**Hand-over after the customer visit: wall-mounted fibre distribution frame, 72 fibres**

The customer wires office blocks. An outdoor cable ends in a floor corridor, where its fibres are spliced to pigtails and patched to tenants. They want a lockable wall cabinet for that, 1,000 a year.

**What it must take**
- 72 splices in sleeves 60 mm long and 2.4 to 3 mm thick.
- 72 LC/APC ports as duplex pairs (IEC 61754-20). A cleaner or probe must go straight in from the front.
- One main cable of 12 to 14 mm with a strength rod of 2 to 3 mm, and two further M25 entries. Cables and patch cords (up to 3 mm, plugs fitted) come from above or below, depending on the site.
- Bonding leads with M6 lugs.

**Use**
- Splicers take 24 fibres at a time to a table, without tools and without moving the others.
- Stored fibre bends at no less than 30 mm radius.
- One key locks the whole front. The front opens by at least 110 degrees, sweeps at most 300 mm into the corridor, and comes off without tools for mounting.
- Dry, heated corridors; some dust, no water.

**Limits**
- At most 700 mm wide, 650 mm high and 360 mm out from the wall, key in the lock.
- At most 26 kg empty.

**Loads**
- 200 N pull on the main cable.
- 40 N on any plug, moving the port by no more than 0.5 mm.
- 100 N pull on the locked front at the key.
- 30 N at the edge of the fully opened front, pushing it further.

**Money and maker**
- Factory cost €240, of which the ports alone take a good part.
- Our maker is a sheet-metal shop without a press line. New tools may cost €60,000 in all.

# The design

**What the brief comes down to**

Three things set the size: 24-fibre splice groups that come out separately, 36 duplex ports that face the front, and fibre that never turns tighter than 30 mm. The loads that matter are the cable pull, the push on a plug, and the prying of an open door.

**Where 72 splices and 72 ports go**

1. **Three trays, one above another on a back plate.** A stack of trays would save height, but the lowest could be reached only by moving live fibre above it. Trays end to end in a row need 3 × 180 for the trays, 2 × 56 for cord guides and 52 for the ports: 704 mm, over the 700 limit before any gaps. At a pitch of 124 the column is 2 × 124 + 105 = 353 mm high.

2. **Ports in an upright panel on the right.** Two rows below the trays would also fit, but their cords would run sideways across many other ports. In two upright columns, a cord crosses at most one neighbour on its way to the guide rings. The panel's face stands 184 mm behind the front. That leaves 100 mm behind the adapters and nearly 170 mm in front, where a plug of about 50 mm and a 30 mm bend need 80.

3. **Tubes left, cords right.** Three rings in each back corner guide them. Cords leave through a 40 × 70 brush in roof or floor, in line with the right-hand rings.

**A housing the shop can fold**

4. **Folded 1.5 mm steel.** A moulded housing of this size would take most of the tool money. The housing has about 1.4 m² of sheet: 1.4 × 1.5 × 7.85 = 16.5 kg. In 2 mm sheet it would gain 5.5 kg and bring the cabinet to about 29 kg, over the limit. Back, sides and front uprights are one piece; roof and floor close it. The front is 600 × 560 and the depth 300.

5. **Two doors.** A single door of 550 mm, hinged 14 mm from its edge, would sweep about 525 mm into the corridor. Two doors of 273.5 × 510 sweep 263 at most. There is no gasket, as there is no water.

**One key, two doors**

6. **The right door shuts first, the left one locks it.** The right door's free edge carries a 12.5 mm lip. The left door shuts on the lip, and its cam turns a quarter turn behind it. Two spring bolts hold the right door to the rails and can be reached only while the left door is open.

7. **One bolt for hinge and latch.** The same 6 mm spring bolt is the lower hinge of each door and the latch of the right one. It shoots 10 mm and draws 11. The spring gives about 5 N shot and 10 N drawn. Lifting the hinge bolt frees the door without tools. A drawn bolt can be turned and parked in a notch, so one hand is enough for closing.

8. **A stiffened upper pivot.** An open door stops with its face on the upright, 17 mm from the pin, and is pushed up to 255 mm beyond that point, at the right door's lip: 30 × 255 / 17 = 450 N, at worst all on one pin. The upper pin is therefore welded into a 2.5 mm plate under the door's flange.

9. **Cam of 3 mm S355.** With 100 N at the far end of the lip's flat, 28 mm from the edge of the square hole, the net section, less the lead-in ground along its edge, sees 100 × 28 / 9.5 = 295 MPa. S235 would yield.

**Holding cable and fibre**

10. **Cable anchored at its entry.** Roof and floor each have a removable 2.5 mm gland plate with three 25.5 mm entries. A 4 mm tapped frame behind it gives M4 screws almost six threads; the sheet alone would give two. The installer's hose clamp holds the sheath to a welded channel, and a screwed post grips the strength rod.

11. **Trays of flame-retardant ABS, 180 × 105 × 15.** Two banks of six slots take two sleeves each: 24. Spring fingers 2.4 apart open by 0.3 each for a 3 mm sleeve. The rim's inner corners have a radius of 38. Two studs locate a tray, and one captive thumb screw holds it.

12. **Half-round spools of radius 31.** Three lead tubes into the trays. Six more store slack, a pair for each tray: on a shared pair, the turns wound first would come off only by moving the others. Two tubes of 2.5 mm and 24 pigtails of 0.9 mm take 2 × 2.5² + 24 × 0.9² = 32 mm². The 17.5 × 11 = 192 mm² under a rim hold five turns with room to spare, each 2 × 24 + 2π × 36.5 = 277 mm on average: 1.4 m in all. Drums of radius 36 would leave 105 mm², for three turns and 0.9 m. Each drum runs 6 mm past its middle, so the tube leaves it before the ends, which are rounded at 4 mm. Cut off at the middle, it would lose its radius over the last 8.5°.

13. **A flanged adapter panel.** Its 15 mm lips give the pierced face a stiffness of about 1,730 mm⁴, so 40 N at mid-span bends it 0.13 mm. A flat strip, even without cut-outs, would bend 15.

**Making 1,000 a year**

- Housing, doors, rails, anchors, adapter panel: laser-cut and folded at one inside radius of 1.5, then powder-coated. No press tools. Pin holes have 0.6 mm of play, part of which the paint takes.
- Gland plates, gland frames, pivot plates: flat laser-cut blanks; the frames are drilled and tapped.
- Mounting plate: turret-punched, with one slot size throughout.
- Bolt brackets: laser-cut and formed on a multi-slide, as they are narrow.
- Cam: laser-cut, its lead-in ground, blackened.
- Bolts, pivot pins, rod posts: turned from bar. Springs: coiled from stainless wire.
- Trays, spools, rings: injection-moulded, at 3,000, 9,000 and 6,000 a year. Windows under the tray's tabs and catches save slides in the tool.
- Tray lids: cut from 1 mm polycarbonate on a steel-rule die, which saves a fourth mould.
- Bought: lock, adapters and caps, grommets, brushes, nuts, standoffs, studs, spacers, spring pins, clips, washers and screws.

**Putting it together**

1. Press the standoffs, nuts and tray studs in. Weld gland frames to floor and roof, earth studs to roof and doors, rails, floor and roof to the body, pivots and brackets to the doors, and anchors to the gland plates. Coat.
2. Screw in the rings and snap in the brushes.
3. Load the mounting plate with spools and trays and screw it to its standoffs; then the loaded adapter panel. Toothed washers on masked seats bond both.
4. Fit the gland plates from outside, with anchors, posts and grommets on.
5. Tilt the right door onto its upper pin, swing it upright and slip in the nylon washer. Then fit springs, bolts, handles and clips from behind, through the left half of the opening.
6. Fit lock and cam to the left door, hang it the same way, and fit its hinge bolt.

**Check against the brief**

| Target | Verdict |
|---|---|
| 72 splices, 36 duplex ports facing the front | Met: 3 × 24 and 3 × 12 |
| 24 fibres out at a time, no tools | Met: one thumb screw frees a tray, and its 1.4 m of slack comes off its own pair of spools |
| 700 × 650 × 360 | Met: 600 × 580 over the gland screws, 326 with the key |
| 26 kg | Met: 23.5 kg |
| Opens 110°, sweeps 300 | Met: 125° and 263 |
| One key; front off without tools | Met: the cam locks the left door, which bars the way to the right one's two latches; the hinge bolts reach out 10 mm and are drawn 11 by hand |
| Entries and cord exits above and below | Met: three M25 entries and a brush at each end; the 14 mm cable passes a 25.5 mm entry, its 3 mm rod the post's 3.5 mm hole |
| Bend radius 30 | 30.7 at the drums' foot, 38 in the trays. Missed for the cords and the tubes: nothing sets their bend at the rings. Before release, guides of at least 30 mm radius have to be worked out there and tried with both: they must take 36 cords and the tubes up or down, without closing the rings' slits or standing before the ports |
| 200 N on the cable | Anchor about 110 MPa at worst; grip on the rod, gland plate, roof and floor sheet to be tested |
| 40 N on a plug, 0.5 mm | About 0.2 estimated with legs and feet; to be tested |
| 100 N on the locked front | Cam 295 MPa, against a yield of 355; lock, lip and bolts to be tested |
| 30 N on an open door | Upper pin 69 MPa, hinge bolt 129; flanges, rails and upright to be tested |
| M6 bonding | Studs on both doors and the roof; the installer brings the leads, continuity to be tested |
| €240; €60,000 for tools | Not costed: parts, tools and assembly have to be priced before release. Served by folding without press tools (but for the brackets' multi-slide tool), three moulds only, die-cut lids and standard bought parts |

The model doesn't have the guides at the rings yet.

Trade-offs I accept: the right door never opens alone, and both its latches must be parked before it shuts. Only washer friction holds an open door. Each gland plate anchors one cable; further cables rely on glands, which the installer fits in place of the grommets. Dust can enter at the 3 mm door gaps, so every port is capped until it is used.

design.py (build123d, millimetres) builds the pieces and their assembly, and ends with product, the parts list, where each made piece names the folder of its shop programs. Its other words: bodies: what moves as one, the first standing still; joins: how the copies of a body hold; joints: a tree, each at 0 in the pose drawn; after: joints that move first; holds_by: the pair that keeps a setting, or hand, or load; flexible: thin and springy; stops: copies that meet at the end of a range; springs: their two ends; order: each copy with the way it comes from, and how far; show: about six seconds of the product at work; stands: false if it is held, hung or bolted down; mounted: what a wall, door or bench holds; comes_out: pulls right out; carries: the load of its use; yearly: how many are made in a year; spec: the ratings, loads, sizes and flows of such a product; turn: leaves its place by turning; tools: tool points with their payload. Part 1 of 2:

FILE: design.py
"""Wall-mounted 72-core optical distribution frame: a two-door steel cabinet with splice trays and LC adapters."""

from math import acos, atan2, degrees, hypot, radians, tan

from build123d import *


SIDES = (-1, 1)

# Sheet steel
T, R = 1.5, 1.5  # thickness, inside bend radius
MID, BEND = T / 2, R + T  # from a face to the sheet's middle; outside bend radius
THICK, CORNER = 2.5, 3  # sheet of the mounting, gland and pivot plates; corners that a hand meets are taken off
SEAM = 0.4  # between two flanges at a corner; seams and bend reliefs stay open where the maker fills them with weld
M4, M4_PITCH, M4_HOLE, M5_HOLE = 4, 0.7, 4.5, 5.5
CLINCH_HOLE, POST_D = 5.4, 7.1  # M4 self-clinching nut, M5 self-clinching standoff

# Cabinet
W, H, D = 600, 560, 300
FRAME = 22
OPEN_X, OPEN_Z = W / 2 - FRAME, H / 2 - FRAME
WALL_HOLE, WALL_X, WALL_Z = 8, 225, 230  # for M6 wall anchors
STOP_W, STOP_H, STOP_PLAY = 18, 14, 0.3  # tab behind the right door, set back by the paint's thickness
LATCH_SLOT = 9  # length of the latches' holes, which take up the door's sag
LIFT = H / 2 + 10.1  # height of the cabinet's middle, over the lower gland screws' heads

# Doors
GAP, DOOR_D, LIP = 3, 16, 12.5
DOOR_W, DOOR_H = OPEN_X - 1.5 * GAP, 2 * (OPEN_Z - GAP)
DOOR_X = (DOOR_W + GAP) / 2
PIN_D, PIN_HOLE, PIN_IN, PIN_Y = 6, 6.6, 14, 9.5  # pins stand PIN_IN from a door's edge, PIN_Y behind its face
PIN_X = DOOR_W / 2 - PIN_IN
AJAR = 113
STILE = (PIN_IN + GAP + BEND, PIN_Y - BEND)  # from the pin to the centre of the stile's rounded edge
SWING = 90 - degrees(atan2(STILE[1], STILE[0])) + degrees(acos((PIN_Y + BEND) / hypot(*STILE)))
OVERSHUT = degrees(STOP_PLAY / (DOOR_X + PIN_X))
COLLAR_D, COLLAR_H, JOURNAL, SPIGOT_D = 10, 1.5, 6, 6.3  # upper pivot pin
PIVOT_L = 40  # the plate under it, which takes the prying of a door pushed against the stile

# Spring bolts: the lower hinge of each door; two more latch the right door from inside
BOLT_L, THROW, STROKE, CHAMFER, TAPER = 75, 10, 11, 1, 2.5
HANDLE_D, HANDLE_L = 3, 20
LUG_Z, LUG_W, LUG_END = 45.5, 13, 7
HANDLE_Z = LUG_Z + T + HANDLE_D / 2
PARK, PARK_X, NOTCH_W, NOTCH_H = 9, 8.5, 4.5, 1  # drawn and given a quarter turn, the handle parks in a notch
SPRING_D, WIRE, COILS, FITTED, FREE = 8.4, 0.7, 12, 34, 48  # 5 N shot, 10 N drawn
GROOVE_D, GROOVE_W, CLIP_T = 5, 0.75, 0.7  # DIN 6799 5, the spring's lower seat
CLIP_Z = LUG_Z - FITTED - CLIP_T

# Cam lock, in the usual 19 x 16 double-D cut-out
LOCK_X, LOCK_D, LOCK_AF, LOCK_PLAY = DOOR_W / 2 - 30, 19, 16, 0.3
HEAD_D, HEAD_H, PLUG_D, SQUARE = 23, 4, 12, 7
GRIP = 18.5  # the lock's length from the door's face to the cam, which passes 1 behind the bare lip
CAM_T, CAM_W, CAM_REACH = 3, 15, 40
CAM_WASHER_T, TOOTHED_T = 1, 0.5  # ISO 7093 and DIN 6798 A, M4
RAMP_W, RAMP = 3, 20  # lead-in on the cam's edge

# Earth studs M6, for the installer's bonding leads
STUD_L, DOOR_STUD_X, DOOR_STUD_Z, ROOF_STUD_X, ROOF_STUD_Y = 12, DOOR_W / 2 - 50, 228, 210, 60
STUD_FOOT, EARTH_WASHER_T = 0.8, 0.7  # ISO 13918 PT and DIN 6798 A

# Cable entries
ENTRY_Y, WINDOW_L, WINDOW_W = 223, 112, 70
GLAND_L, GLAND_W, GLAND_R, GLAND_SCREWS = 140, 110, 5, (48, 90, 3, 2)
SEAT_T = 4  # a tapped frame round each window spreads the cable's pull into the sheet
ENTRY_D, ENTRY_PITCH = 25.5, 36  # M25 glands or grommets
GROMMET_D, GROMMET_LIP, SQUEEZE = 31, 2, 0.3
ANCHOR_W, ANCHOR_D, ANCHOR_H, ANCHOR_Y, ARCH = 36, 25, 65, 7, 10  # its web lies beside a cable of 12 to 14, over a gland's lock nut
BAND_SLOT, BAND_PITCH, BAND_Z = (3, 11), 14, 20  # for a 9 mm hose clamp round the sheath
ROD_Z, ROD_POST_D, ROD_POST_L, ROD_HOLE, ROD_AT = 55, 10, 15, 3.5, 6.5  # takes the strength rod on the cable's axis

# Ring rails and cable rings
RAIL_W, RAIL_D, RAIL_L = 56, 15, H - 4 * T
RING_X, RING_PITCH = 268, 190
RING_W, RING_L, RING_T, RING_WALL, RING_R = 40, 70, 13, 4, 12
RING_SLIT, RING_SKEW, RING_LAP = 3.5, 45, 5  # the ends overlap at a skewed slit, which a cord passes only when turned
WASHER_T = 0.8  # ISO 7089 M4
RAIL_X = W / 2 - T - RAIL_W / 2

# Patch cords leave through a brush in roof or floor, in line with the right-hand rings
EXIT_Y, EXIT_W, EXIT_L = 240, 40, 70

# Mounting plate; x and y run across and up from its middle
PLATE_W, PLATE_H = 375, 475
POST_L = 16
PLATE_Y = D - POST_L - THICK
POSTS = (350, 420, 2, 2)  # a grid: its two pitches, then its two counts
SLOT_L, SLOT_W, SLOT_PITCH, EDGE_ROW, EDGE_PITCH = 9, 5, 31, 214, 36
INNER_X, SPOOL_SCREW_X, OUTER_X = 94, 128, 166
UPPER_X, UPPER_Y, UPPER_GRID = 74, 166, (58, 24, 3, 3)
PLATE_WASHER_T = 0.6  # DIN 6798 A, M5, on masked seats: it bonds plate and adapter panel to their posts
TOP_TRAY, TRAY_PITCH = 87, 4 * SLOT_PITCH
TRAY_Y = [TOP_TRAY - i * TRAY_PITCH for i in range(3)]
# Fields of tie slots: the middle of each, then its pitches and counts
SLOT_FIELDS = [*[((0, TRAY_Y[1] + SLOT_PITCH / 2), (2 * x, SLOT_PITCH, 2, 9)) for x in (INNER_X, OUTER_X)],
               *[((0, y + TRAY_PITCH / 2), (2 * SPOOL_SCREW_X, SLOT_PITCH, 2, 2)) for y in TRAY_Y[1:]],
               ((0, EDGE_ROW), (EDGE_PITCH, 0, 8, 1)), ((0, -EDGE_ROW), (EDGE_PITCH, 0, 9, 1)),
               *[((x, UPPER_Y), UPPER_GRID) for x in (-UPPER_X, UPPER_X)]]

# Splice trays
DRAFT, WALL, ROOT_R = 1, 2, 0.5
TRAY_L, TRAY_W, TRAY_H, TRAY_R, LID_T = 180, 105, 15, 40, 1
MOUTH_X, MOUTH_Y = 56, 39  # the rim is open from here to each corner
EAR_X, EAR_W, TIE_X, TIE_WINDOW, TIE_BAR = 84, 13, 78.5, (4, 8.5), (8, 3.5)  # a tie passes under the bar
TAB_L, TAB_W, TAB_T, TAB_X, RECESS = 10, 10, 2, 21, 0.9  # the window under a tab is recessed into the rim
CATCH_X, CATCH_W, CATCH_H, CATCH_LAP, LID_PLAY = 42, 8, 2, 0.8, 0.2  # the lid snaps under four catches
BOSS_D, BOSS_BORE, TRAY_HOLE, TRAY_STUD_X = 11.5, 7.8, 4.8, 32  # two studs locate a tray, and its thumb screw holds it
KNOB_D, THUMB_L, KEEPER_AT, KEEPER_D, KEEPER_T = 18, 20, 9.5, 3.2, 0.6  # the keeper holds the screw in the tray's boss
LID_HOLE, LID_NOTCH = KNOB_D + 1, CATCH_W + 1
# The root of each tab and catch on the rim, and the way it points
TABS, CATCHES = [[Pos(k * x, s * (TRAY_W / 2 - WALL)) * Rot(0, 0, -90 * s) for k in SIDES for s in SIDES] for x in (TAB_X, CATCH_X)]
TABS += [Rot(0, 0, a) * Pos(WALL - TRAY_L / 2, 0) for a in (0, 180)]

# Splice holders: two banks of six slots, each for two sleeves 60 long and 2.4 to 3 across
SLEEVE_D, BANK, BANK_Y, SLEEVE_PITCH = 3, 6, 21.5, 4.4
RIB_X, RIB_L, RIB_T, BED_H = 21, 5, 1.2, 6  # ribs guide the sleeves freely, on a raised bed
FINGER_L, FINGER_T, FINGER_GAP, LEAN = 5, 1, 2.4, 4  # each sleeve has its own pair of spring fingers
BARB, BARB_Z, LEAD_H, LEAD_IN = 0.15, 1, 1, 30  # a barb closes over the sleeve's middle, under a lead-in
LAYERS = [(13.5, BED_H + SLEEVE_D / 2), (-4.5, BED_H + 1.5 * SLEEVE_D)]  # x of the fingers, height of the sleeve over the floor

# Half-round spools. Those on the left each turn a tube into their tray's corner, and are not wound.
SPOOL_X, SPOOL_R, SPOOL_RIM, SPOOL_H = 116, 31, 42, 20
SLACK_X, SLACK_PITCH = 138, 24  # each tray's slack is wound round an upright pair of its own on the right, clear of the trays
SPOOL_TOP, SPOOL_WALL, SPACER_D, SPACER_HOLE = 2.5, 1.7, 6, 6.3  # steel spacers take the screws' load
SPOOL_BOSSES = [(SPOOL_SCREW_X - SPOOL_X, s * SLOT_PITCH / 2) for s in SIDES]

# Adapter panel: a bridge behind the right door, on posts of its own; its ports face the front
PANEL_X, PANEL_W, PANEL_L, PANEL_H, PANEL_FOOT, PANEL_LIP = 215, 52, 380, 100, 23, 15
PANEL_POSTS = (28, PANEL_L + 26, 2, 2)
PORT_GRID = (24, 20, 2, 6)  # twelve adapters for each tray, latches up
CUT_OUT = (9.7, 13.2)  # SC simplex / LC duplex footprint, with room for paint

# LC duplex adapter, IEC 61754-20: ports of 4.69 at 6.25, the ferrules meeting 9.9 behind each catch
LC_PORT, LC_PITCH, LC_CATCH, LC_FERRULE = 4.69, 6.25, 9.9, 1.25
LC_BODY, LC_HALF, LC_FLANGE, LC_STUB = (9.3, 12.8), 14, 22, 1.3
LC_GRIP, LC_SCREWS = 1.8, 18  # its clips take a coated panel up to 1.8; two unused holes in its flange
LC_PORTS = [(-1.2, -LC_PITCH / 2), (-1.2, LC_PITCH / 2)]

UP = (Align.CENTER, Align.CENTER, Align.MIN)
DOWN = (Align.CENTER, Align.CENTER, Align.MAX)


def grid(*pattern):
    return GridLocations(*pattern).local_locations


# Fixings on the mounting plate
TRAY_STUDS = [(s * TRAY_STUD_X, y) for y in TRAY_Y for s in SIDES]
SPOOLS = [Pos(-SPOOL_X, y) * Rot(0, 0, 180) for y in TRAY_Y]
SPOOLS += [Pos(SLACK_X, y + s * SLACK_PITCH / 2) * Rot(0, 0, 90 * s) for y in TRAY_Y for s in SIDES]
SPOOL_SCREWS = [Pos((at * Pos(boss)).position) for at in SPOOLS for boss in SPOOL_BOSSES]
# On a tray: its four ties, and the fingers of each layer, staggered from slot to slot so that each has room to spring
TIES = grid(2 * TIE_X, TRAY_W - EAR_W, 2, 2)
FINGERS = [([Pos(x * (-1) ** n, s * BANK_Y) * slot for s in SIDES for n, slot in enumerate(grid(0, SLEEVE_PITCH, 1, BANK))], z) for x, z in LAYERS]
# On the adapter panel's face
PORTS = [Pos(0, 0, PANEL_H) * group * port * Rot(0, 0, 90) for group in grid(0, TRAY_PITCH, 1, 3) for port in grid(*PORT_GRID)]


def folded(*corners):
    """The section of a folded sheet, from the corners of its middle line."""
    with BuildSketch() as section:
        with BuildLine():
            FilletPolyline(*corners, radius=R + MID)
        trace(line_width=T)
    return section.sketch


def front_corners(inner, outer):
    """The scrap at the frame's four corners: a mitre, with square reliefs through the bends."""
    with BuildSketch() as scrap:
        Polygon((OPEN_X, OPEN_Z), inner, (OPEN_X + BEND, OPEN_Z + BEND), (W / 2 - BEND, H / 2 - BEND), *outer, align=None)
        mirror(about=Plane.YZ)
        mirror(about=Plane.XZ)
    with BuildPart() as corners:
        extrude(Plane.XZ * scrap.sketch, DOOR_D, dir=(0, 1, 0))
        with GridLocations(W, 0, 2, 1), Locations((0, 0, H / 2), (0, 0, -H / 2)):
            Box(2 * BEND, 2 * BEND, 2 * BEND)
    return corners.part


def make_body():
    """Back, sides and stiles in one piece."""
    half = [(OPEN_X + MID, DOOR_D), (OPEN_X + MID, MID), (W / 2 - MID, MID), (W / 2 - MID, D - MID)]
    with BuildPart() as body:
        extrude(folded(*half, *[(-x, y) for x, y in reversed(half)]), H / 2, both=True)
        add(front_corners((OPEN_X + BEND, OPEN_Z), [(W / 2 - BEND, H / 2), (OPEN_X, H / 2)]), mode=Mode.SUBTRACT)
        with BuildSketch(Plane.XZ.offset(-D)):
            with GridLocations(2 * WALL_X, 2 * WALL_Z, 2, 2):
                Circle(WALL_HOLE / 2)
            with GridLocations(*POSTS):
                Circle(POST_D / 2)
            with Locations((PANEL_X, 0)), GridLocations(*PANEL_POSTS):
                Circle(POST_D / 2)
        extrude(amount=T, mode=Mode.SUBTRACT)
    return body.part


def make_roof():
    """The roof, with the frame's upper rail and the door stop."""
    top, rail, stop = H / 2 - MID, OPEN_Z + MID, DOOR_D + T + STOP_PLAY + MID
    with BuildPart() as roof:
        extrude(Plane.YZ * folded((D - T, top), (MID, top), (MID, rail), (DOOR_D, rail)), W / 2 - T, both=True)
        chamfer(roof.edges().filter_by(Axis.Z).group_by(Axis.Y)[-1], R)
        add(front_corners((OPEN_X, OPEN_Z + BEND), [(W / 2, H / 2 - BEND), (W / 2, OPEN_Z)]), mode=Mode.SUBTRACT)
        extrude(Plane.YZ * folded((PIN_Y, rail), (stop, rail), (stop, OPEN_Z - STOP_H)), STOP_W / 2, both=True)
        fillet(roof.edges().filter_by(Axis.Y).group_by(Axis.Z)[0], CORNER)
        with Locations((0, (DOOR_D + BEND) / 2, rail)):  # the rail runs on over the stiles and boxes the corners
            Box(W - 2 * T, DOOR_D - BEND, T)
        with BuildSketch(Plane.XY.offset(OPEN_Z)):
            with Locations([(s * (DOOR_X + PIN_X), PIN_Y) for s in SIDES]):
                Circle(PIN_HOLE / 2)
            with Locations((DOOR_X - PIN_X, PIN_Y)):
                SlotOverall(LATCH_SLOT, PIN_HOLE)
        extrude(amount=T, mode=Mode.SUBTRACT)
        with BuildSketch(Plane.XY.offset(H / 2)):
            with Locations((0, ENTRY_Y)):
                RectangleRounded(WINDOW_L, WINDOW_W, CORNER)
                with GridLocations(*GLAND_SCREWS):
                    Circle(M5_HOLE / 2)
            with Locations((RING_X, EXIT_Y)):
                RectangleRounded(EXIT_W, EXIT_L, CORNER)
        extrude(amount=-T, mode=Mode.SUBTRACT)
    return roof.part


def make_floor():
    return mirror(make_roof(), Plane.XY)


def door_pan(left_edge, pins):
    """A door with four folded edges; its face lies on y = 0."""
    x, z = DOOR_W / 2 - MID, DOOR_H / 2 - MID
    with BuildPart() as pan:
        extrude(folded(*left_edge, (-x, MID), (x, MID), (x, DOOR_D)), DOOR_H / 2, both=True)
        with Locations((0, 0, DOOR_H / 2), (0, 0, -DOOR_H / 2)):
            Box(DOOR_W, 2 * BEND, 2 * BEND, mode=Mode.SUBTRACT)
        extrude(Plane.YZ * folded((DOOR_D, z), (MID, z), (MID, -z), (DOOR_D, -z)), DOOR_W / 2 - BEND, both=True)
        with Locations((0, (DOOR_D + BEND) / 2, z), (0, (DOOR_D + BEND) / 2, -z)):
            Box(DOOR_W - 2 * (T + SEAM), DOOR_D - BEND, T)
        with Locations([(at, PIN_Y) for at in pins]):
            Hole(PIN_HOLE / 2)
    return pan.part


def make_left_door():
    with BuildPart() as door:
        add(door_pan([(MID - DOOR_W / 2, DOOR_D)], [-PIN_X]))
        with BuildSketch(Plane.XZ), Locations((LOCK_X, 0)):
            Circle((LOCK_D + LOCK_PLAY) / 2)
            Rectangle(LOCK_AF + LOCK_PLAY, HEAD_D, mode=Mode.INTERSECT)
        extrude(amount=-T, mode=Mode.SUBTRACT)
    return door.part


def make_right_door():
    """Its free edge runs on as the lip that the left door shuts on and locks behind."""
    with BuildPart() as door:
        add(door_pan([(-DOOR_W / 2 - LIP, DOOR_D + MID), (MID - DOOR_W / 2, DOOR_D + MID)], [-PIN_X, PIN_X]))
        fillet(door.edges().filter_by(Axis.Y).group_by(Axis.X)[0], CORNER)
    return door.part


def make_pivot_pin():
    with BuildPart() as pin:
        Cylinder(PIN_D / 2, COLLAR_H + JOURNAL, align=UP)
        chamfer(pin.edges().sort_by(Axis.Z)[-1], CHAMFER / 2)
        Cylinder(COLLAR_D / 2, COLLAR_H, align=UP)
        Cylinder(SPIGOT_D / 2, T + THICK, align=DOWN)
    return pin.part


def make_pivot_plate():
    """It lies under a door's upper flange, and butts on the hinge edge."""
    with BuildPart() as plate:
        with Locations((T - PIN_IN + PIVOT_L / 2, 0)):
            Box(PIVOT_L, DOOR_D - BEND, THICK, align=UP)
        Hole(PIN_HOLE / 2)
    return plate.part


def make_spring_bolt():
    """z = 0 is the door's end face, with the bolt shot."""
    with BuildPart() as bolt:
        with Locations((0, 0, TAPER - THROW)):
            Cylinder(PIN_D / 2, BOLT_L - TAPER, align=UP)
            Cone(PIN_D / 2 - CHAMFER, PIN_D / 2, TAPER, align=DOWN)
        chamfer(bolt.edges().sort_by(Axis.Z)[-1], CHAMFER)
        with BuildSketch(Plane.XY.offset(CLIP_Z)):
            Circle(PIN_D / 2)
            Circle(GROOVE_D / 2, mode=Mode.SUBTRACT)
        extrude(amount=GROOVE_W, mode=Mode.SUBTRACT)
        with Locations(Pos(0, 0, HANDLE_Z) * Rot(90, 0, 0)):
            Hole(HANDLE_D / 2)
    return bolt.part


def make_bolt_bracket():
    """The two lugs guide the bolt, and stop its handle at both ends of the stroke; the notched tab parks it."""
    web, upper, tab = T + MID - PIN_IN, MID + T + HANDLE_D + STROKE, PARK_X + MID
    section = folded((tab, T + PARK + NOTCH_H), (tab, MID), (web, MID), (web, upper), (LUG_END, upper))
    with BuildPart() as bracket:
        extrude(Plane.XZ * section, LUG_W / 2, both=True)
        fillet(bracket.edges().filter_by(Axis.Z).group_by(Axis.Z)[-1], CORNER)
        fillet(bracket.edges().filter_by(Axis.X).group_by(Axis.X)[-1].group_by(Axis.Z)[-1], R)
        with Locations((tab, 0, T + PARK)):
            Box(T, NOTCH_W, NOTCH_H, align=UP, mode=Mode.SUBTRACT)
        Hole(PIN_HOLE / 2)
    return bracket.part


def make_bolt_spring():
    return tube(SPRING_D, SPRING_D - 2 * WIRE, FITTED)


def make_cam():
    with BuildPart() as cam:
        with BuildSketch():
            with Locations((0, (CAM_W / 2 - CAM_REACH) / 2)):
                SlotOverall(CAM_REACH + CAM_W / 2, CAM_W, rotation=90)
            Rectangle(SQUARE + 0.2, SQUARE + 0.2, mode=Mode.SUBTRACT)
        extrude(amount=CAM_T)
        with Locations(Pos(RAMP_W - CAM_W / 2, 0) * Rot(0, RAMP, 0)):
            Box(2 * RAMP_W + 1, 3 * CAM_REACH, CAM_T, align=DOWN, mode=Mode.SUBTRACT)
    return cam.part


def make_ring_rail():
    """An angle in the cabinet's back corner; its face lies on y = 0."""
    with BuildPart() as rail:
        extrude(folded((-RAIL_W / 2, MID), (RAIL_W / 2 - MID, MID), (RAIL_W / 2 - MID, RAIL_D)), RAIL_L / 2, both=True)
        with BuildSketch(Plane.XZ), Locations((RAIL_X - RING_X, 0)), GridLocations(0, RING_PITCH, 1, 3):
            Circle(CLINCH_HOLE / 2)
        extrude(amount=-T, mode=Mode.SUBTRACT)
    return rail.part


def ring_slit():
    """The slit in a ring's front, with blunt ends; it runs on outward as the mould's slide."""
    with BuildPart() as slit:
        with BuildSketch(Plane.XZ.offset(RING_L - RING_WALL - 1)):
            Rectangle(RING_SLIT, 2 * RING_T, rotation=-RING_SKEW)
            with Locations([(s * (RING_LAP + RING_SLIT) / 2, s * RING_T / 2) for s in SIDES]):
                Rectangle(RING_SLIT, RING_LAP)
        extrude(amount=RING_W, taper=-DRAFT / 2)
    return slit.part


def make_cable_ring():
    """Its foot lies on y = 0; the screw's key goes in through the slit."""
    with BuildPart() as ring:
        with BuildSketch() as hoop:
            Rectangle(RING_W, RING_L, align=(Align.CENTER, Align.MAX))
            fillet(hoop.vertices().group_by(Axis.Y)[0], RING_R)
            fillet(hoop.vertices().group_by(Axis.Y)[-1], RING_WALL + 1.5)
            offset(amount=-RING_WALL, mode=Mode.SUBTRACT)
        extrude(amount=RING_T / 2)
        draft(ring.faces().filter_by(Plane.XY, reverse=True), Plane.XY, DRAFT)
        mirror(about=Plane.XY)
        fillet(ring.faces().filter_by(Plane.XY).edges(), 0.8)
        add(ring_slit(), mode=Mode.SUBTRACT)
        with Locations(Plane.XZ):
            Hole(M4_HOLE / 2, 2 * RING_WALL)
    return ring.part


def make_mounting_plate():
    """Its face lies on z = 0."""
    with BuildPart() as plate:
        Box(PLATE_W, PLATE_H, THICK, align=DOWN)
        chamfer(plate.edges().filter_by(Axis.Z), CORNER)
        with BuildSketch():
            with Locations(SPOOL_SCREWS + TRAY_STUDS):
                Circle(M4 / 2)
            with Locations([(0, y) for y in TRAY_Y]):
                Circle(CLINCH_HOLE / 2)
            for middle, field in SLOT_FIELDS:
                with Locations(middle), GridLocations(*field):
                    SlotOverall(SLOT_L, SLOT_W)
            with GridLocations(*POSTS):
                Circle(M5_HOLE / 2)
        extrude(amount=-THICK, mode=Mode.SUBTRACT)
    return plate.part


def finger_gap(below):
    """Between two fingers, so far below their sleeve's middle."""
    return FINGER_GAP + 2 * below * tan(radians(LEAN))

def sleeve_comb():
    """A bank's ribs and the bed between them, on their patch of the floor."""
    with BuildPart() as comb:
        Box(RIB_L + WALL, (BANK + 1) * SLEEVE_PITCH, WALL / 2, align=DOWN)
        with BuildSketch(), GridLocations(0, SLEEVE_PITCH, 1, BANK + 1):
            Rectangle(RIB_L, RIB_T)
        extrude(amount=BED_H + 2 * SLEEVE_D, taper=DRAFT / 2)
        with BuildSketch():
            Rectangle(RIB_T, BANK * SLEEVE_PITCH)
        extrude(amount=BED_H, taper=DRAFT / 2)
        fillet(comb.faces().filter_by(Plane.XY).sort_by(Axis.Z)[1].inner_wires().edges(), ROOT_R)
    return comb.part

def finger_pair(z):
    """For a sleeve at height z, with its lead-in; the window under the barbs parts it into two fingers."""
    width = finger_gap(z) + 2 * FINGER_T
    with BuildPart() as pair:
        Box(FINGER_L + WALL, width + WALL, WALL / 2, align=DOWN)
        with BuildSketch():
            Rectangle(FINGER_L, width)
        extrude(amount=z + BARB_Z + LEAD_H, taper=LEAN)
        fillet(pair.edges(Select.LAST).group_by(Axis.Z)[0], ROOT_R)
        with BuildSketch(Plane.YZ), Locations((0, z + BARB_Z)):
            Trapezoid(finger_gap(-BARB_Z) - 2 * BARB + 2 * LEAD_H * tan(radians(LEAD_IN)), LEAD_H, 90 - LEAD_IN, rotation=180, align=(Align.CENTER, Align.MAX))
        extrude(amount=FINGER_L, both=True, mode=Mode.SUBTRACT)
    return pair.part


def tray_windows():
    """The room under each tab, catch, bar, barb and the boss, open through the floor, so that the tray is moulded without slides."""
    with BuildPart() as windows:
        for places, length, width, height in ((TABS, TAB_L, TAB_W, TRAY_H - TAB_T), (CATCHES, CATCH_LAP, CATCH_W, TRAY_H + LID_T + LID_PLAY)):
            with BuildSketch(), Locations(places), Locations((-RECESS, 0)):
                Rectangle(length + 3, width + 3, align=(Align.MIN, Align.CENTER))
            extrude(amount=height, taper=2 * DRAFT)
        with BuildSketch(), Locations(TIES):
            RectangleRounded(*TIE_WINDOW, 1)
        extrude(amount=WALL)
        with BuildSketch():
            Circle(BOSS_BORE / 2)
        extrude(amount=TRAY_H - WALL, taper=DRAFT / 2)
        for places, z in FINGERS:
            with BuildSketch(), Locations(places):
                Rectangle(FINGER_L + 2, finger_gap(WALL + z))
            extrude(amount=WALL + z + BARB_Z, taper=LEAN)
            chamfer(windows.edges(Select.LAST).filter_by(Axis.X).group_by(Axis.Z)[-1], BARB)
    return windows.part


def make_splice_tray():
    on_floor = Plane.XY.offset(WALL)
    with BuildPart() as tray:
        with BuildSketch():
            RectangleRounded(TRAY_L, TRAY_W, TRAY_R)
        extrude(amount=TRAY_H, taper=DRAFT)
        with BuildSketch(on_floor):
            RectangleRounded(TRAY_L - 2 * WALL, TRAY_W - 2 * WALL, TRAY_R - WALL)
        extrude(amount=TRAY_H, taper=-DRAFT, mode=Mode.SUBTRACT)
        with BuildSketch(on_floor):
            Circle(BOSS_D / 2)
        extrude(amount=TRAY_H - WALL, taper=DRAFT / 2)
        fillet(tray.edges().filter_by_position(Axis.Z, WALL - 0.1, WALL + 0.1), ROOT_R)
        # Corner entries, each with an ear and a raised bar for its tie
        with BuildSketch(on_floor), GridLocations(2 * MOUTH_X + TRAY_R, 2 * MOUTH_Y + TRAY_R, 2, 2):
            Rectangle(TRAY_R, TRAY_R)
        extrude(amount=TRAY_H, taper=-DRAFT, mode=Mode.SUBTRACT)
        with BuildSketch(), GridLocations(0, TRAY_W - EAR_W, 1, 2):
            RectangleRounded(2 * EAR_X, EAR_W, 3)
        extrude(amount=WALL)
        with BuildSketch(on_floor), Locations(TIES):
            RectangleRounded(*TIE_BAR, 1)
        extrude(amount=WALL, taper=DRAFT)
        # Tabs that keep the coiled fibre down
        with BuildSketch(Plane.XY.offset(TRAY_H - TAB_T)), Locations(TABS), Locations((-WALL / 2, 0)):
            RectangleRounded(TAB_L + WALL / 2, TAB_W, 1, align=(Align.MIN, Align.CENTER))
        extrude(amount=TAB_T)
        # Catches, with a lead-in for the lid
        back, under = TRAY_H * tan(radians(DRAFT)) - WALL, LID_T + LID_PLAY
        with BuildSketch(*[Plane(at * Pos(0, 0, TRAY_H) * Rot(90, 0, 0)) for at in CATCHES]):
            Polygon((back, 0), (CATCH_LAP, 0), (CATCH_LAP, under + 0.5), (back + 1, under + CATCH_H), (back + 0.1, under + CATCH_H), align=None)
        extrude(amount=CATCH_W / 2, both=True)
        with GridLocations(TRAY_STUD_X, 0, 3, 1):
            Hole(TRAY_HOLE / 2)
        # Splice holders
        with Locations(on_floor), GridLocations(2 * RIB_X, 2 * BANK_Y, 2, 2):
            add(sleeve_comb())
        for places, z in FINGERS:
            with Locations(on_floor), Locations(places):
                add(finger_pair(z))
        add(tray_windows(), mode=Mode.SUBTRACT)
    return tray.part


def make_tray_lid():
    """Its notches sit under the tray's catches. Lifted by the hole that the thumb screw's knob passes, it bows and comes free."""
    with BuildPart() as lid:
        with BuildSketch():
            RectangleRounded(TRAY_L, TRAY_W, TRAY_R)
            Circle(LID_HOLE / 2, mode=Mode.SUBTRACT)
            with Locations(CATCHES):
                Rectangle(WALL, LID_NOTCH, align=(Align.MAX, Align.CENTER), mode=Mode.SUBTRACT)
        extrude(amount=LID_T)
    return lid.part


def make_spool():
    """A half drum under a wider rim; z runs from the rim's face to the mounting plate.
    The drum runs on past its middle, so that a tube leaves it before its rounded ends."""
    with BuildPart() as spool:
        with BuildSketch():
            Circle(SPOOL_RIM)
            split(bisect_by=Plane.YZ.offset(-4 * WALL))
        extrude(amount=SPOOL_TOP)
        with BuildSketch(Plane.XY.offset(SPOOL_TOP)) as drum:
            Circle(SPOOL_R)
            split(bisect_by=Plane.YZ.offset(-3 * WALL))
            fillet(drum.vertices().group_by(Axis.X)[0], 2 * WALL)
            offset(amount=-SPOOL_WALL, mode=Mode.SUBTRACT)
            with Locations(SPOOL_BOSSES):
                Circle(SPACER_HOLE / 2 + SPOOL_WALL)
        extrude(amount=SPOOL_H - SPOOL_TOP, taper=DRAFT)
        fillet(spool.edges(Select.LAST).group_by(Axis.Z)[0], ROOT_R)
        with BuildSketch(), Locations(SPOOL_BOSSES):
            Circle(SPACER_HOLE / 2)
        extrude(amount=SPOOL_H, taper=-DRAFT / 2, mode=Mode.SUBTRACT)
    return spool.part


def make_adapter_panel():
    """A flanged face on two legs, which take the plugs' force edgewise; its feet lie on z = 0."""
    face, end, side, lip = PANEL_H - MID, PANEL_L / 2 - MID, PANEL_W / 2 - MID, PANEL_H - PANEL_LIP
    half = [(PANEL_L / 2 + PANEL_FOOT, MID), (end, MID), (end, face)]
    with BuildPart() as panel:
        extrude(Plane.YZ * folded(*half, *[(-y, z) for y, z in reversed(half)]), PANEL_W / 2 - BEND, both=True)
        toes = panel.edges().filter_by(Axis.Z).group_by(Axis.Y)
        fillet(toes[0] + toes[-1], CORNER)
        extrude(Plane.XZ * folded((-side, lip), (-side, face), (side, face), (side, lip)), PANEL_L / 2 - BEND, both=True)
        fillet(panel.edges().filter_by(Axis.X).filter_by_position(Axis.Z, lip - MID, lip + MID), CORNER)
        with Locations(PORTS):
            Box(*CUT_OUT, T, align=DOWN, mode=Mode.SUBTRACT)
        with GridLocations(*PANEL_POSTS):
            Hole(M5_HOLE / 2)
    return panel.part


def make_gland_frame():
    with BuildPart() as frame:
        with BuildSketch():
            RectangleRounded(GLAND_L, GLAND_W, GLAND_R)
            RectangleRounded(WINDOW_L, WINDOW_W, CORNER, mode=Mode.SUBTRACT)
            with GridLocations(*GLAND_SCREWS):
                Circle(M4 / 2, mode=Mode.SUBTRACT)
        extrude(amount=SEAT_T)
    return frame.part


def make_gland_plate():
    with BuildPart() as plate:
        with BuildSketch():
            RectangleRounded(GLAND_L, GLAND_W, GLAND_R)
            with GridLocations(*GLAND_SCREWS):
                Circle(M4_HOLE / 2, mode=Mode.SUBTRACT)
            with GridLocations(ENTRY_PITCH, 0, 3, 1):
                Circle(ENTRY_D / 2, mode=Mode.SUBTRACT)
        extrude(amount=THICK)
    return plate.part


def make_cable_anchor():
    """A channel that stands on z = 0, astride the grommet; the cable lies against y = 0."""
    side = ANCHOR_W / 2 - MID
    with BuildPart() as anchor:
        extrude(folded((-side, ANCHOR_D), (-side, MID), (side, MID), (side, ANCHOR_D)), ANCHOR_H, dir=(0, 0, 1))
        fillet(anchor.edges().filter_by(Axis.X).group_by(Axis.Y)[-1].group_by(Axis.Z)[-1], CORNER)
        Box(ANCHOR_W, 2 * BEND, 2 * ARCH, mode=Mode.SUBTRACT)
        with BuildSketch(Plane.XZ):
            with Locations((0, BAND_Z)), GridLocations(BAND_PITCH, 0, 2, 1):
                Rectangle(*BAND_SLOT)
            with Locations((0, ROD_Z)):
                Circle(M4_HOLE / 2)
        extrude(amount=-T, mode=Mode.SUBTRACT)
    return anchor.part


def make_rod_post():
    """One screw holds its foot, on z = 0, to the anchor; the other presses the strength rod in the cross hole."""
    with BuildPart() as post:
        Cylinder(ROD_POST_D / 2, ROD_POST_L, align=UP)
        chamfer(post.edges().sort_by(Axis.Z)[-1], CHAMFER / 2)
        Hole(M4 / 2)
        with Locations(Pos(0, 0, ROD_AT) * Rot(90, 0, 0)):
            Hole(ROD_HOLE / 2)
    return post.part


# Bought parts


def tube(outer, bore, length):
    with BuildPart() as part:
        Cylinder(outer / 2, length, align=UP)
        Hole(bore / 2)
    return part.part


def screw(d, length, head_d, head_h, socket=0):
    """A pan head with a cross recess, or a button head with a hexagon socket."""
    with BuildPart() as part:
        Cylinder(head_d / 2, head_h, align=UP)
        fillet(part.edges().sort_by(Axis.Z)[-1], head_h * (0.8 if socket else 0.55))
        Cylinder(d / 2, length, align=DOWN)
        with BuildSketch(Plane.XY.offset(head_h)):
            if socket:
                RegularPolygon(socket / 2, 6, major_radius=False)
            else:
                Rectangle(d, d / 5)
                Rectangle(d / 5, d)
        extrude(amount=-head_h * 0.6, mode=Mode.SUBTRACT)
    return part.part


def nut(d, across, height):
    with BuildPart() as part:
        with BuildSketch():
            RegularPolygon(across / 2, 6, major_radius=False)
            Circle(d / 2, mode=Mode.SUBTRACT)
        extrude(amount=height)
    return part.part


def make_thumb_screw():
    with BuildPart() as part:
        with Locations((0, 0, 6)):
            Cylinder(KNOB_D / 2, 3.5, align=UP)
        chamfer(part.edges().filter_by(GeomType.CIRCLE), 0.4)
        Cylinder(BOSS_D / 2, 6, align=UP)
        Cylinder(M4 / 2, THUMB_L, align=DOWN)
        add(Pos(0, 0, -KEEPER_AT) * tube(BOSS_D, KEEPER_D, KEEPER_T + 0.05), mode=Mode.SUBTRACT)
    return part.part


def make_clinch_nut():
    with BuildPart() as part:
        Cylinder(7.9 / 2, 2, align=UP)
        Cylinder(CLINCH_HOLE / 2, 0.9, align=DOWN)
        Hole(2)
    return part.part


def stud(d):
    with BuildPart() as part:
        Cylinder(d / 2, STUD_L, align=UP)
        chamfer(part.edges().sort_by(Axis.Z)[-1], d / 10)
    return part.part


def make_earth_stud():
    with BuildPart() as part:
        add(stud(6))
        Cylinder(7.5 / 2, STUD_FOOT, align=UP)
    return part.part


def e_clip(outer, groove, thickness):
    with BuildPart() as clip:
        add(tube(outer, groove, thickness))
        Box(outer, 0.85 * groove, thickness, align=(Align.MIN, Align.CENTER, Align.MIN), mode=Mode.SUBTRACT)
    return clip.part


def make_grommet():
    """Drawn free: its groove grips the gland plate, from z = 0 to THICK; the cable pierces the membrane."""
    with BuildPart() as grommet:
        with Locations((0, 0, THICK / 2)):
            Cylinder(GROMMET_D / 2, THICK + 2 * GROMMET_LIP)
            fillet(grommet.edges().filter_by(GeomType.CIRCLE), 1)
        add(Pos(0, 0, SQUEEZE) * tube(GROMMET_D, ENTRY_D + 2 * SQUEEZE, THICK - 2 * SQUEEZE), mode=Mode.SUBTRACT)
        with Locations((0, 0, THICK / 2 + 0.5), Pos(0, 0, THICK / 2 - 0.5) * Rot(180, 0, 0)):
            Cylinder(10, 3, align=UP, mode=Mode.SUBTRACT)
    return grommet.part


def make_brush():
    """Its flange lies on z = 0; the two rows of bristles, which part for a plug, are drawn as strips"""
    with BuildPart() as brush:
        with BuildSketch():
            RectangleRounded(EXIT_W + 8, EXIT_L + 8, CORNER + 4)
        extrude(amount=2.5)
        with BuildSketch():
            RectangleRounded(EXIT_W - 0.4, EXIT_L - 0.4, CORNER)
        extrude(amount=-8)
        with BuildSketch(Plane.XZ):  # panel clips
            Polygon((EXIT_W / 2 - 1, -7), (EXIT_W / 2 - 0.2, -7), (EXIT_W / 2 + 0.6, -1.8), (EXIT_W / 2 - 1, -1.8), align=None)
            mirror(about=Plane.YZ)
        extrude(amount=8, both=True)
        Box(EXIT_W - 4, EXIT_L - 4, 8, align=DOWN, mode=Mode.SUBTRACT)
        Box(0.5, EXIT_L - 4, 2.5, align=UP, mode=Mode.SUBTRACT)
        with Locations((0, 0, 1.5)):
            Box(EXIT_W - 4, EXIT_L - 4, 1, align=UP, mode=Mode.SUBTRACT)
    return brush.part


def make_lock_housing():
    """z runs inward from the door's face."""
    with BuildPart() as housing:
        Cylinder(LOCK_D / 2, GRIP - 0.2, align=UP)
        Box(LOCK_AF, LOCK_D, GRIP, align=UP, mode=Mode.INTERSECT)
        Cylinder(HEAD_D / 2, HEAD_H, align=DOWN)
        chamfer(housing.edges().sort_by(Axis.Z)[0], HEAD_H / 2)
        with Locations(Pos(0, 0, -HEAD_H) * Rot(180, 0, 0)):
            CounterBoreHole(PLUG_D / 2 + 0.05, PLUG_D / 2 + 1.1, 2)
    return housing.part


def make_lock_plug():
    with BuildPart() as plug:
        with Locations((0, 0, -HEAD_H)):
            Cylinder(PLUG_D / 2 + 1, 2, align=UP)
            Cylinder(PLUG_D / 2, HEAD_H + GRIP, align=UP)
            Box(7, 2, 16, align=UP, mode=Mode.SUBTRACT)
        with Locations((0, 0, GRIP)):
            Box(SQUARE, SQUARE, CAM_T - 0.2, align=UP)
        with Locations((0, 0, GRIP + CAM_T)):
            Hole(M4 / 2, 7.5)
    return plug.part


def make_key():
    # It stays in the open lock, and serves as the door's knob
    with BuildPart() as key:
        with BuildSketch(Plane.XZ):
            with Locations((0, -HEAD_H - 12)):
                RectangleRounded(22, 20, 6)
            with Locations((0, -HEAD_H - 17)):
                Circle(2, mode=Mode.SUBTRACT)
            with Locations((0, 7 - HEAD_H)):
                Rectangle(7, 18)
        extrude(amount=1, both=True)
    return key.part


def make_adapter():
    """Its flange lies on z = 0; a plug enters at each end."""
    with BuildPart() as adapter:
        Box(*LC_BODY, 2 * LC_HALF)
        Box(LC_BODY[0], LC_FLANGE, 3, align=UP)
        with BuildSketch(Plane.YZ):  # panel clips
            Polygon((6.1, -8), (6.4, -8), (7.1, -LC_GRIP), (6.8, -LC_GRIP), align=None)
            mirror(about=Plane.YZ)
        extrude(amount=2, both=True)
        with Locations(Rot(), Rot(180, 0, 0)), Locations(LC_PORTS), Locations((0, 0, LC_STUB)):
            Box(LC_PORT, LC_PORT, LC_HALF, align=UP, mode=Mode.SUBTRACT)
            Cylinder(2.9 / 2, 2.7, align=UP)
            with Locations((3.4, 0)):  # the latch's way in, and its catch
                Box(2.6, 2.6, LC_HALF, align=UP, mode=Mode.SUBTRACT)
                Box(2.6, LC_PORT, LC_CATCH - LC_STUB, align=UP, mode=Mode.SUBTRACT)
        with Locations(LC_PORTS):
            Hole(LC_FERRULE / 2)
        with GridLocations(0, LC_SCREWS, 1, 2):
            Hole(2.3 / 2)
    return adapter.part


def make_dust_cap():
    # One on each end of every adapter
    with BuildPart() as cap:
        Box(*LC_BODY, 1.5, align=UP)
        Box(2, LC_BODY[1], 6, align=UP)
        with Locations(LC_PORTS):
            Box(LC_PORT, LC_PORT, 6, align=DOWN)
    return cap.part


# Where things sit
CABINET = Pos(0, 0, LIFT)
LEFT = CABINET * Pos(-DOOR_X - PIN_X, PIN_Y) * Rot(0, 0, -AJAR) * Pos(PIN_X, -PIN_Y)
RIGHT = CABINET * Pos(DOOR_X, 0)
FORWARD, BACKWARD, OVER = Rot(90, 0, 0), Rot(-90, 0, 0), Rot(0, 180, 0)
PLATE = CABINET * Pos(0, PLATE_Y) * FORWARD
PANEL = PLATE * Pos(PANEL_X, 0, -THICK)
LOCK = LEFT * Pos(LOCK_X, 0) * BACKWARD * Rot(0, 0, 180)
# Left hinge, right hinge, lower latch, upper latch; each with the turn that lays its bracket on the door's edge
BOLTS = [(LEFT * Pos(-PIN_X, PIN_Y, -DOOR_H / 2), 0), (RIGHT * Pos(PIN_X, PIN_Y, -DOOR_H / 2), 180),
         (RIGHT * Pos(-PIN_X, PIN_Y, -DOOR_H / 2), 0), (RIGHT * Pos(-PIN_X, PIN_Y, DOOR_H / 2) * OVER, 180)]
PIVOTS = [LEFT * Pos(-PIN_X, PIN_Y, DOOR_H / 2), RIGHT * Pos(PIN_X, PIN_Y, DOOR_H / 2)]
STUDS = [door * Pos(s * DOOR_STUD_X, T, DOOR_STUD_Z) * BACKWARD for door, s in ((LEFT, -1), (RIGHT, 1))]
STUDS += [CABINET * Pos(s * ROOF_STUD_X, ROOF_STUD_Y, H / 2 - T) * OVER for s in SIDES]
RAILS = [CABINET * turn * Pos(-RAIL_X, D - T - RAIL_D) for turn in (Rot(), OVER)]
RINGS = [rail * Pos(RAIL_X - RING_X, 0, i * RING_PITCH) for rail in RAILS for i in (-1, 0, 1)]
CLINCHED = [at * Pos(0, T) * BACKWARD for at in RINGS] + [PLATE * Pos(0, y, -THICK) * OVER for y in TRAY_Y]
STANDOFFS = [PLATE * at * Pos(0, 0, -THICK) for at in grid(*POSTS)] + [PANEL * at for at in grid(*PANEL_POSTS)]
# Floor and roof, on the gland frame's outer face, z pointing into the cabinet
ENTRIES = [CABINET * turn * Pos(0, ENTRY_Y, -H / 2 - SEAT_T) for turn in (Rot(), OVER)]
EXITS = [CABINET * Pos(RING_X, EXIT_Y) * turn * Pos(0, 0, H / 2) for turn in (OVER, Rot())]
ANCHORS = [entry * Pos(s * ENTRY_PITCH, ANCHOR_Y) for entry, s in zip(ENTRIES, (1, -1))]
ROD_POSTS = [at * Pos(0, 0, ROD_Z) * FORWARD for at in ANCHORS]
# Where each screw with a toothed washer bears
GLAND_SEATS = [entry * at * Pos(0, 0, -THICK) * OVER for entry in ENTRIES for at in grid(*GLAND_SCREWS)]
POST_SEATS = [at * Pos(0, 0, -T) * OVER for at in ROD_POSTS]
PLATE_SEATS = [PLATE * at for at in grid(*POSTS)]
PANEL_SEATS = [PANEL * at * Pos(0, 0, T) for at in grid(*PANEL_POSTS)]
CAM_SEAT = LOCK * Pos(0, 0, GRIP + CAM_T + CAM_WASHER_T)

if __name__ == "__main__":
    ring_rail, cable_ring, bolt, bracket, pivot = make_ring_rail(), make_cable_ring(), make_spring_bolt(), make_bolt_bracket(), make_pivot_pin()
    tray, lid, spool, adapter, thumb_screw = make_splice_tray(), make_tray_lid(), make_spool(), make_adapter(), make_thumb_screw()
    gland_plate, anchor, rod_post, grommet = make_gland_plate(), make_cable_anchor(), make_rod_post(), make_grommet()
    gland_frame, pivot_plate = make_gland_frame(), make_pivot_plate()
    dust_cap, clinch_nut, post, earth_stud, tray_stud = make_dust_cap(), make_clinch_nut(), tube(POST_D, 5, POST_L), make_earth_stud(), stud(M4)
    bolt_clip, keeper, brush = e_clip(11, GROOVE_D, CLIP_T), tube(7, KEEPER_D, KEEPER_T), make_brush()
    spacer, plate_washer = tube(SPACER_D, 4.3, SPOOL_H), tube(10, 5.3, PLATE_WASHER_T)
    washer, toothed_washer, post_screw = tube(9, 4.3, WASHER_T), tube(8, 4.3, TOOTHED_T), screw(4, 6, 8, 3.1)
    spring, handle, thrust_washer = make_bolt_spring(), tube(HANDLE_D, 1.8, HANDLE_L), tube(12, 6.4, GAP)
    short_screw, long_screw, plate_screw = screw(4, 8, 8, 3.1), screw(4, 25, 8, 3.1), screw(5, 10, 9.5, 3.7)
    ring_screw, earth_nut, earth_washer = screw(4, 10, 7.6, 2.2, socket=2.5), nut(6, 10, 5.2), tube(11, 6.4, EARTH_WASHER_T)
    assembly = Compound(children=[
        CABINET * make_body(),  # Body-1
        CABINET * make_roof(),  # Roof-1
        CABINET * make_floor(),  # Floor-1
        *[at * ring_rail for at in RAILS],  # Ring rail
        *[at * clinch_nut for at in CLINCHED],  # Clinch nut

        *[at * cable_ring for at in RINGS],  # Cable ring
        *[at * Pos(0, -RING_WALL) * FORWARD * washer for at in RINGS],  # Ring washer
        *[at * Pos(0, -RING_WALL - WASHER_T) * FORWARD * ring_screw for at in RINGS],  # Ring screw
        *[at * gland_frame for at in ENTRIES],  # Gland frame
        *[at * Pos(0, 0, -THICK) * gland_plate for at in ENTRIES],  # Gland plate
        *[entry * at * Pos(0, 0, -THICK) * grommet for entry in ENTRIES for at in grid(ENTRY_PITCH, 0, 3, 1)],  # Grommet

        *[at * toothed_washer for at in [*GLAND_SEATS, *POST_SEATS, CAM_SEAT]],  # Toothed washer
        *[at * Pos(0, 0, TOOTHED_T) * short_screw for at in GLAND_SEATS],  # Gland screw
        *[at * anchor for at in ANCHORS],  # Cable anchor
        *[at * rod_post for at in ROD_POSTS],  # Rod post
        *[at * Pos(0, 0, TOOTHED_T) * post_screw for at in POST_SEATS],  # Rod post screw
        *[at * Pos(0, 0, ROD_POST_L) * ring_screw for at in ROD_POSTS],  # Rod screw
        *[at * brush for at in EXITS],  # Cord brush
        *[at * Pos(0, 0, -POST_L) * post for at in STANDOFFS],  # Post
        PLATE * make_mounting_plate(),  # Mounting plate-1
        *[at * plate_washer for at in PLATE_SEATS + PANEL_SEATS],  # Bonding washer
        *[at * Pos(0, 0, PLATE_WASHER_T) * plate_screw for at in PLATE_SEATS],  # Plate screw
        *[PLATE * Pos(0, y) * tray for y in TRAY_Y],  # Splice tray
        *[PLATE * Pos(x, y, -THICK) * tray_stud for x, y in TRAY_STUDS],  # Tray stud
        *[PLATE * Pos(0, y, TRAY_H) * lid for y in TRAY_Y],  # Tray lid
        *[PLATE * Pos(0, y, TRAY_H) * thumb_screw for y in TRAY_Y],  # Thumb screw
        *[PLATE * Pos(0, y, TRAY_H - KEEPER_AT) * keeper for y in TRAY_Y],  # Keeper clip
        *[PLATE * at * Pos(0, 0, SPOOL_H) * Rot(180, 0, 0) * spool for at in SPOOLS],  # Spool
        *[PLATE * at * spacer for at in SPOOL_SCREWS],  # Spool spacer
        *[PLATE * at * Pos(0, 0, SPOOL_H) * long_screw for at in SPOOL_SCREWS],  # Spool screw
        PANEL * make_adapter_panel(),  # Adapter panel-1
        *[at * Pos(0, 0, PLATE_WASHER_T) * plate_screw for at in PANEL_SEATS],  # Panel screw
        *[PANEL * at * adapter for at in PORTS],  # LC adapter
        *[PANEL * at * end * Pos(0, 0, LC_HALF) * dust_cap for end in (Rot(), Rot(180, 0, 0)) for at in PORTS],  # Dust cap
        LEFT * make_left_door(),  # Left door-1
        RIGHT * make_right_door(),  # Right door-1
        *[at * pivot for at in PIVOTS],  # Pivot pin
        *[at * Pos(0, 0, -T - THICK) * Rot(0, 0, turn) * pivot_plate for at, turn in zip(PIVOTS, (0, 180))],  # Pivot plate
        *[at * Pos(0, 0, LUG_Z) * Rot(0, 0, turn) * bracket for at, turn in BOLTS],  # Bolt bracket
        *[at * bolt for at, _ in BOLTS],  # Spring bolt
        *[at * Pos(0, -PIN_D / 2, HANDLE_Z) * BACKWARD * handle for at, _ in BOLTS],  # Bolt handle
        *[at * Pos(0, 0, LUG_Z - FITTED) * spring for at, _ in BOLTS],  # Bolt spring
        *[at * Pos(0, 0, CLIP_Z) * Rot(0, 0, -90) * bolt_clip for at, _ in BOLTS],  # E-clip
        *[at * Pos(0, 0, -GAP) * thrust_washer for at, _ in BOLTS[:2]],  # Thrust washer
        *[at * earth_stud for at in STUDS],  # Earth stud
        *[at * Pos(0, 0, STUD_FOOT) * earth_washer for at in STUDS],  # Earth washer
        *[at * Pos(0, 0, STUD_FOOT + EARTH_WASHER_T) * earth_nut for at in STUDS],  # Earth nut
        LOCK * make_lock_housing(),  # Lock housing-1
        LOCK * make_lock_plug(),  # Lock plug-1
        LOCK * make_key(),  # Key-1
        LOCK * Pos(0, 0, T) * nut(LOCK_D, 22, 3.5),  # Lock nut-1
        LOCK * Pos(0, 0, GRIP) * make_cam(),  # Cam-1
        LOCK * Pos(0, 0, GRIP + CAM_T) * tube(12, 4.3, CAM_WASHER_T),  # Cam washer-1
        CAM_SEAT * Pos(0, 0, TOOTHED_T) * short_screw,  # Cam screw-1
    ])


def copies(name, *numbers):
    return [f"{name}-{n}" for n in numbers]


def every(name, count):
    return copies(name, *range(1, count + 1))


def point(place, *offset):
    return list((place * Pos(*offset)).position)


def way(place, *direction):
    return list((place * Pos(*direction)).position - place.position)


def put(names, direction, travel):
    return {"put": names, "from": direction, "travel": travel}


def lead(names, *moves):
    return {"put": names, "path": list(moves)}


def made(name, material, finish):
    return {name: {"folder": name.lower().replace(" ", "_"), "material": material, "finish": finish}}


def thread(male, d, pitch, start, end):
    return [{"male": male, "d": d, "pitch": pitch, "from": [0, 0, start], "to": [0, 0, end]}]


def fit_bolt(n):
    """Spring, bolt, handle and clip go in from behind the door, through the left half of the opening."""
    at = BOLTS[n - 1][0]
    behind = way(at, 0, 30, 0)
    out = [[0, -100, 0]] if n == 1 else [[-DOOR_X - at.position.X, 0, 0], [0, -100, 0]]
    return [lead(copies("Bolt spring", n), behind, *out), lead(copies("Spring bolt", n), way(at, 0, 0, BOLT_L), behind, *out),
            lead(copies("Bolt handle", n), behind, *out), lead(copies("E-clip", n), behind, *out)]


def hang(name, n):
    """The door is tilted onto its pivot pin, swung upright, and stood on its washer."""
    return [{"put": [f"@{name}"], "turn": {"at": point(PIVOTS[n - 1], 0, 0, GAP + MID), "axis": [1, 0, 0], "angle": -3},
             "path": [[0, 0, -6], [0, -80, 0]]}, put(copies("Thrust washer", n), FRONT, 30), *fit_bolt(n)]


PAINT, STEEL, ZINC, GREY = "#c3c7c1 paint", "steel DC01", "zinc steel", "#989d98 plastic"
MILD, FREE_CUTTING = "mild steel S235", "free-cutting steel 11SMnPb30"
CAM_LOCK = "keyed quarter-turn cam lock 19 x 16, with its stops and friction spring"
FRONT, BACK, ABOVE, BELOW = [0, -1, 0], [0, 1, 0], [0, 0, 1], [0, 0, -1]
INSIDE, OUTSIDE = way(LEFT, 0, 1, 0), way(LEFT, 0, -1, 0)
BOLT_NAMES = ["left hinge bolt", "right hinge bolt", "lower latch", "upper latch"]
BOLT_DOORS = ["left door"] + 3 * ["right door"]
CAPS = every("Dust cap", 2 * len(PORTS))
LATCHES = {"lower latch": -90, "upper latch": 90}  # the turn that parks each
TURNED = {f"{name}.turn": turn for name, turn in LATCHES.items()}


def lifted(by):
    return {f"{name}.slide": by for name in LATCHES}


product = {
    "name": "Wall-mounted 72-core optical distribution frame",
    "yearly": 1000,
    "pieces": {
        **made("Body", STEEL, PAINT), **made("Roof", STEEL, PAINT), **made("Floor", STEEL, PAINT),
        **made("Left door", STEEL, PAINT), **made("Right door", STEEL, PAINT), **made("Ring rail", STEEL, PAINT),
        **made("Gland plate", STEEL, PAINT), **made("Cable anchor", STEEL, PAINT), **made("Rod post", FREE_CUTTING, ZINC),
        **made("Mounting plate", STEEL, PAINT), **made("Adapter panel", STEEL, PAINT),
        **made("Gland frame", MILD, PAINT), **made("Bolt bracket", MILD, PAINT),
        **made("Pivot pin", MILD, PAINT), **made("Pivot plate", STEEL, PAINT),
        **made("Spring bolt", FREE_CUTTING, ZINC), **made("Bolt spring", "stainless steel 304", "stainless steel"),
        **made("Cam", "structural steel S355", "blackened steel"), **made("Cable ring", "PA6-GF30", "black plastic"),
        **made("Splice tray", "ABS V0", GREY), **made("Tray lid", "PC V0", GREY), **made("Spool", "PC V0", "clear"),
        "Clinch nut": {"bought": "CLINCH M4"},
        "Post": {"bought": "STANDOFF M5x16"},
        "Ring screw": {"bought": "ISO7380 M4x10", "finish": "blackened steel"},
        "Ring washer": {"bought": "ISO7089 M4", "finish": "blackened steel"},
        "Rod screw": {"bought": "ISO7380 M4x10"},
        "Rod post screw": {"bought": "ISO7045 M4x6"},
        "Gland screw": {"bought": "ISO7045 M4x8"},
        "Tray stud": {"bought": "STUD M4x12"},
        "Panel screw": {"bought": "ISO7045 M5x10"},
        "Spool screw": {"bought": "ISO7045 M4x25"},
        "Spool spacer": {"bought": "spacer sleeve 4.3 x 6 x 20", "material": "steel", "finish": ZINC},
        "Plate screw": {"bought": "ISO7045 M5x10"},
        "Cam screw": {"bought": "ISO7045 M4x8", "finish": "blackened steel"},
        "Cam washer": {"bought": "large washer ISO 7093 4.3 x 12 x 1", "material": "steel", "finish": "blackened steel"},
        # Toothed washers lock their screws and bite through the coat; drawn pressed flat, without teeth
        "Toothed washer": {"bought": "toothed lock washer DIN 6798 A 4.3", "material": "spring steel", "finish": ZINC},
        "Bonding washer": {"bought": "toothed lock washer DIN 6798 A 5.3", "material": "spring steel", "finish": ZINC},
        "Earth washer": {"bought": "toothed lock washer DIN 6798 A 6.4", "material": "spring steel", "finish": ZINC},
        "Earth nut": {"bought": "ISO4032 M6"},
        "E-clip": {"bought": "DIN6799 5"},
        "Keeper clip": {"bought": "push-on retaining washer for captive screws M4", "material": "PA6", "finish": "white plastic", "flexible": True},
        "Thumb screw": {"bought": "captive knurled thumb screw M4x20", "material": "steel", "finish": "blackened steel", "threads": thread(True, M4, M4_PITCH, -KEEPER_AT, -THUMB_L)},
        "Earth stud": {"bought": "weld stud ISO 13918 M6x12", "material": MILD, "finish": "copper", "threads": thread(True, 6, 1, STUD_FOOT, STUD_L)},
        "Bolt handle": {"bought": "spring pin ISO 8752 3x20", "material": "stainless spring steel 301", "finish": "stainless steel"},
        "Thrust washer": {"bought": "nylon spacer washer 6.4 x 12 x 3", "material": "PA6", "finish": "white plastic"},
        "Grommet": {"bought": "membrane grommet M25", "material": "rubber EPDM", "finish": "#c3c7c1 plastic"},
        "Cord brush": {"bought": "snap-in brush cable entry 40 x 70", "material": "PA6 V0", "finish": "black plastic"},
        "LC adapter": {"bought": "LC/APC duplex adapter with panel clips", "material": "PBT-GF30 V0", "finish": "green plastic", "grams": 3},
        "Dust cap": {"bought": "LC duplex dust cap", "material": "TPE", "finish": "white plastic"},
        "Lock housing": {"bought": CAM_LOCK, "material": "zinc", "finish": "chrome", "threads": thread(True, LOCK_D, 1, 0, GRIP - 0.2)},
        "Lock plug": {"bought": CAM_LOCK, "material": "zinc", "finish": "chrome", "threads": thread(False, M4, M4_PITCH, GRIP + CAM_T - 0.2, GRIP + CAM_T - 7.5)},
        "Key": {"bought": CAM_LOCK, "material": "brass C260", "finish": "nickel"},
        "Lock nut": {"bought": "cam lock nut M19x1", "material": "steel", "finish": ZINC, "threads": thread(False, LOCK_D, 1, 0, 3.5)},
    },
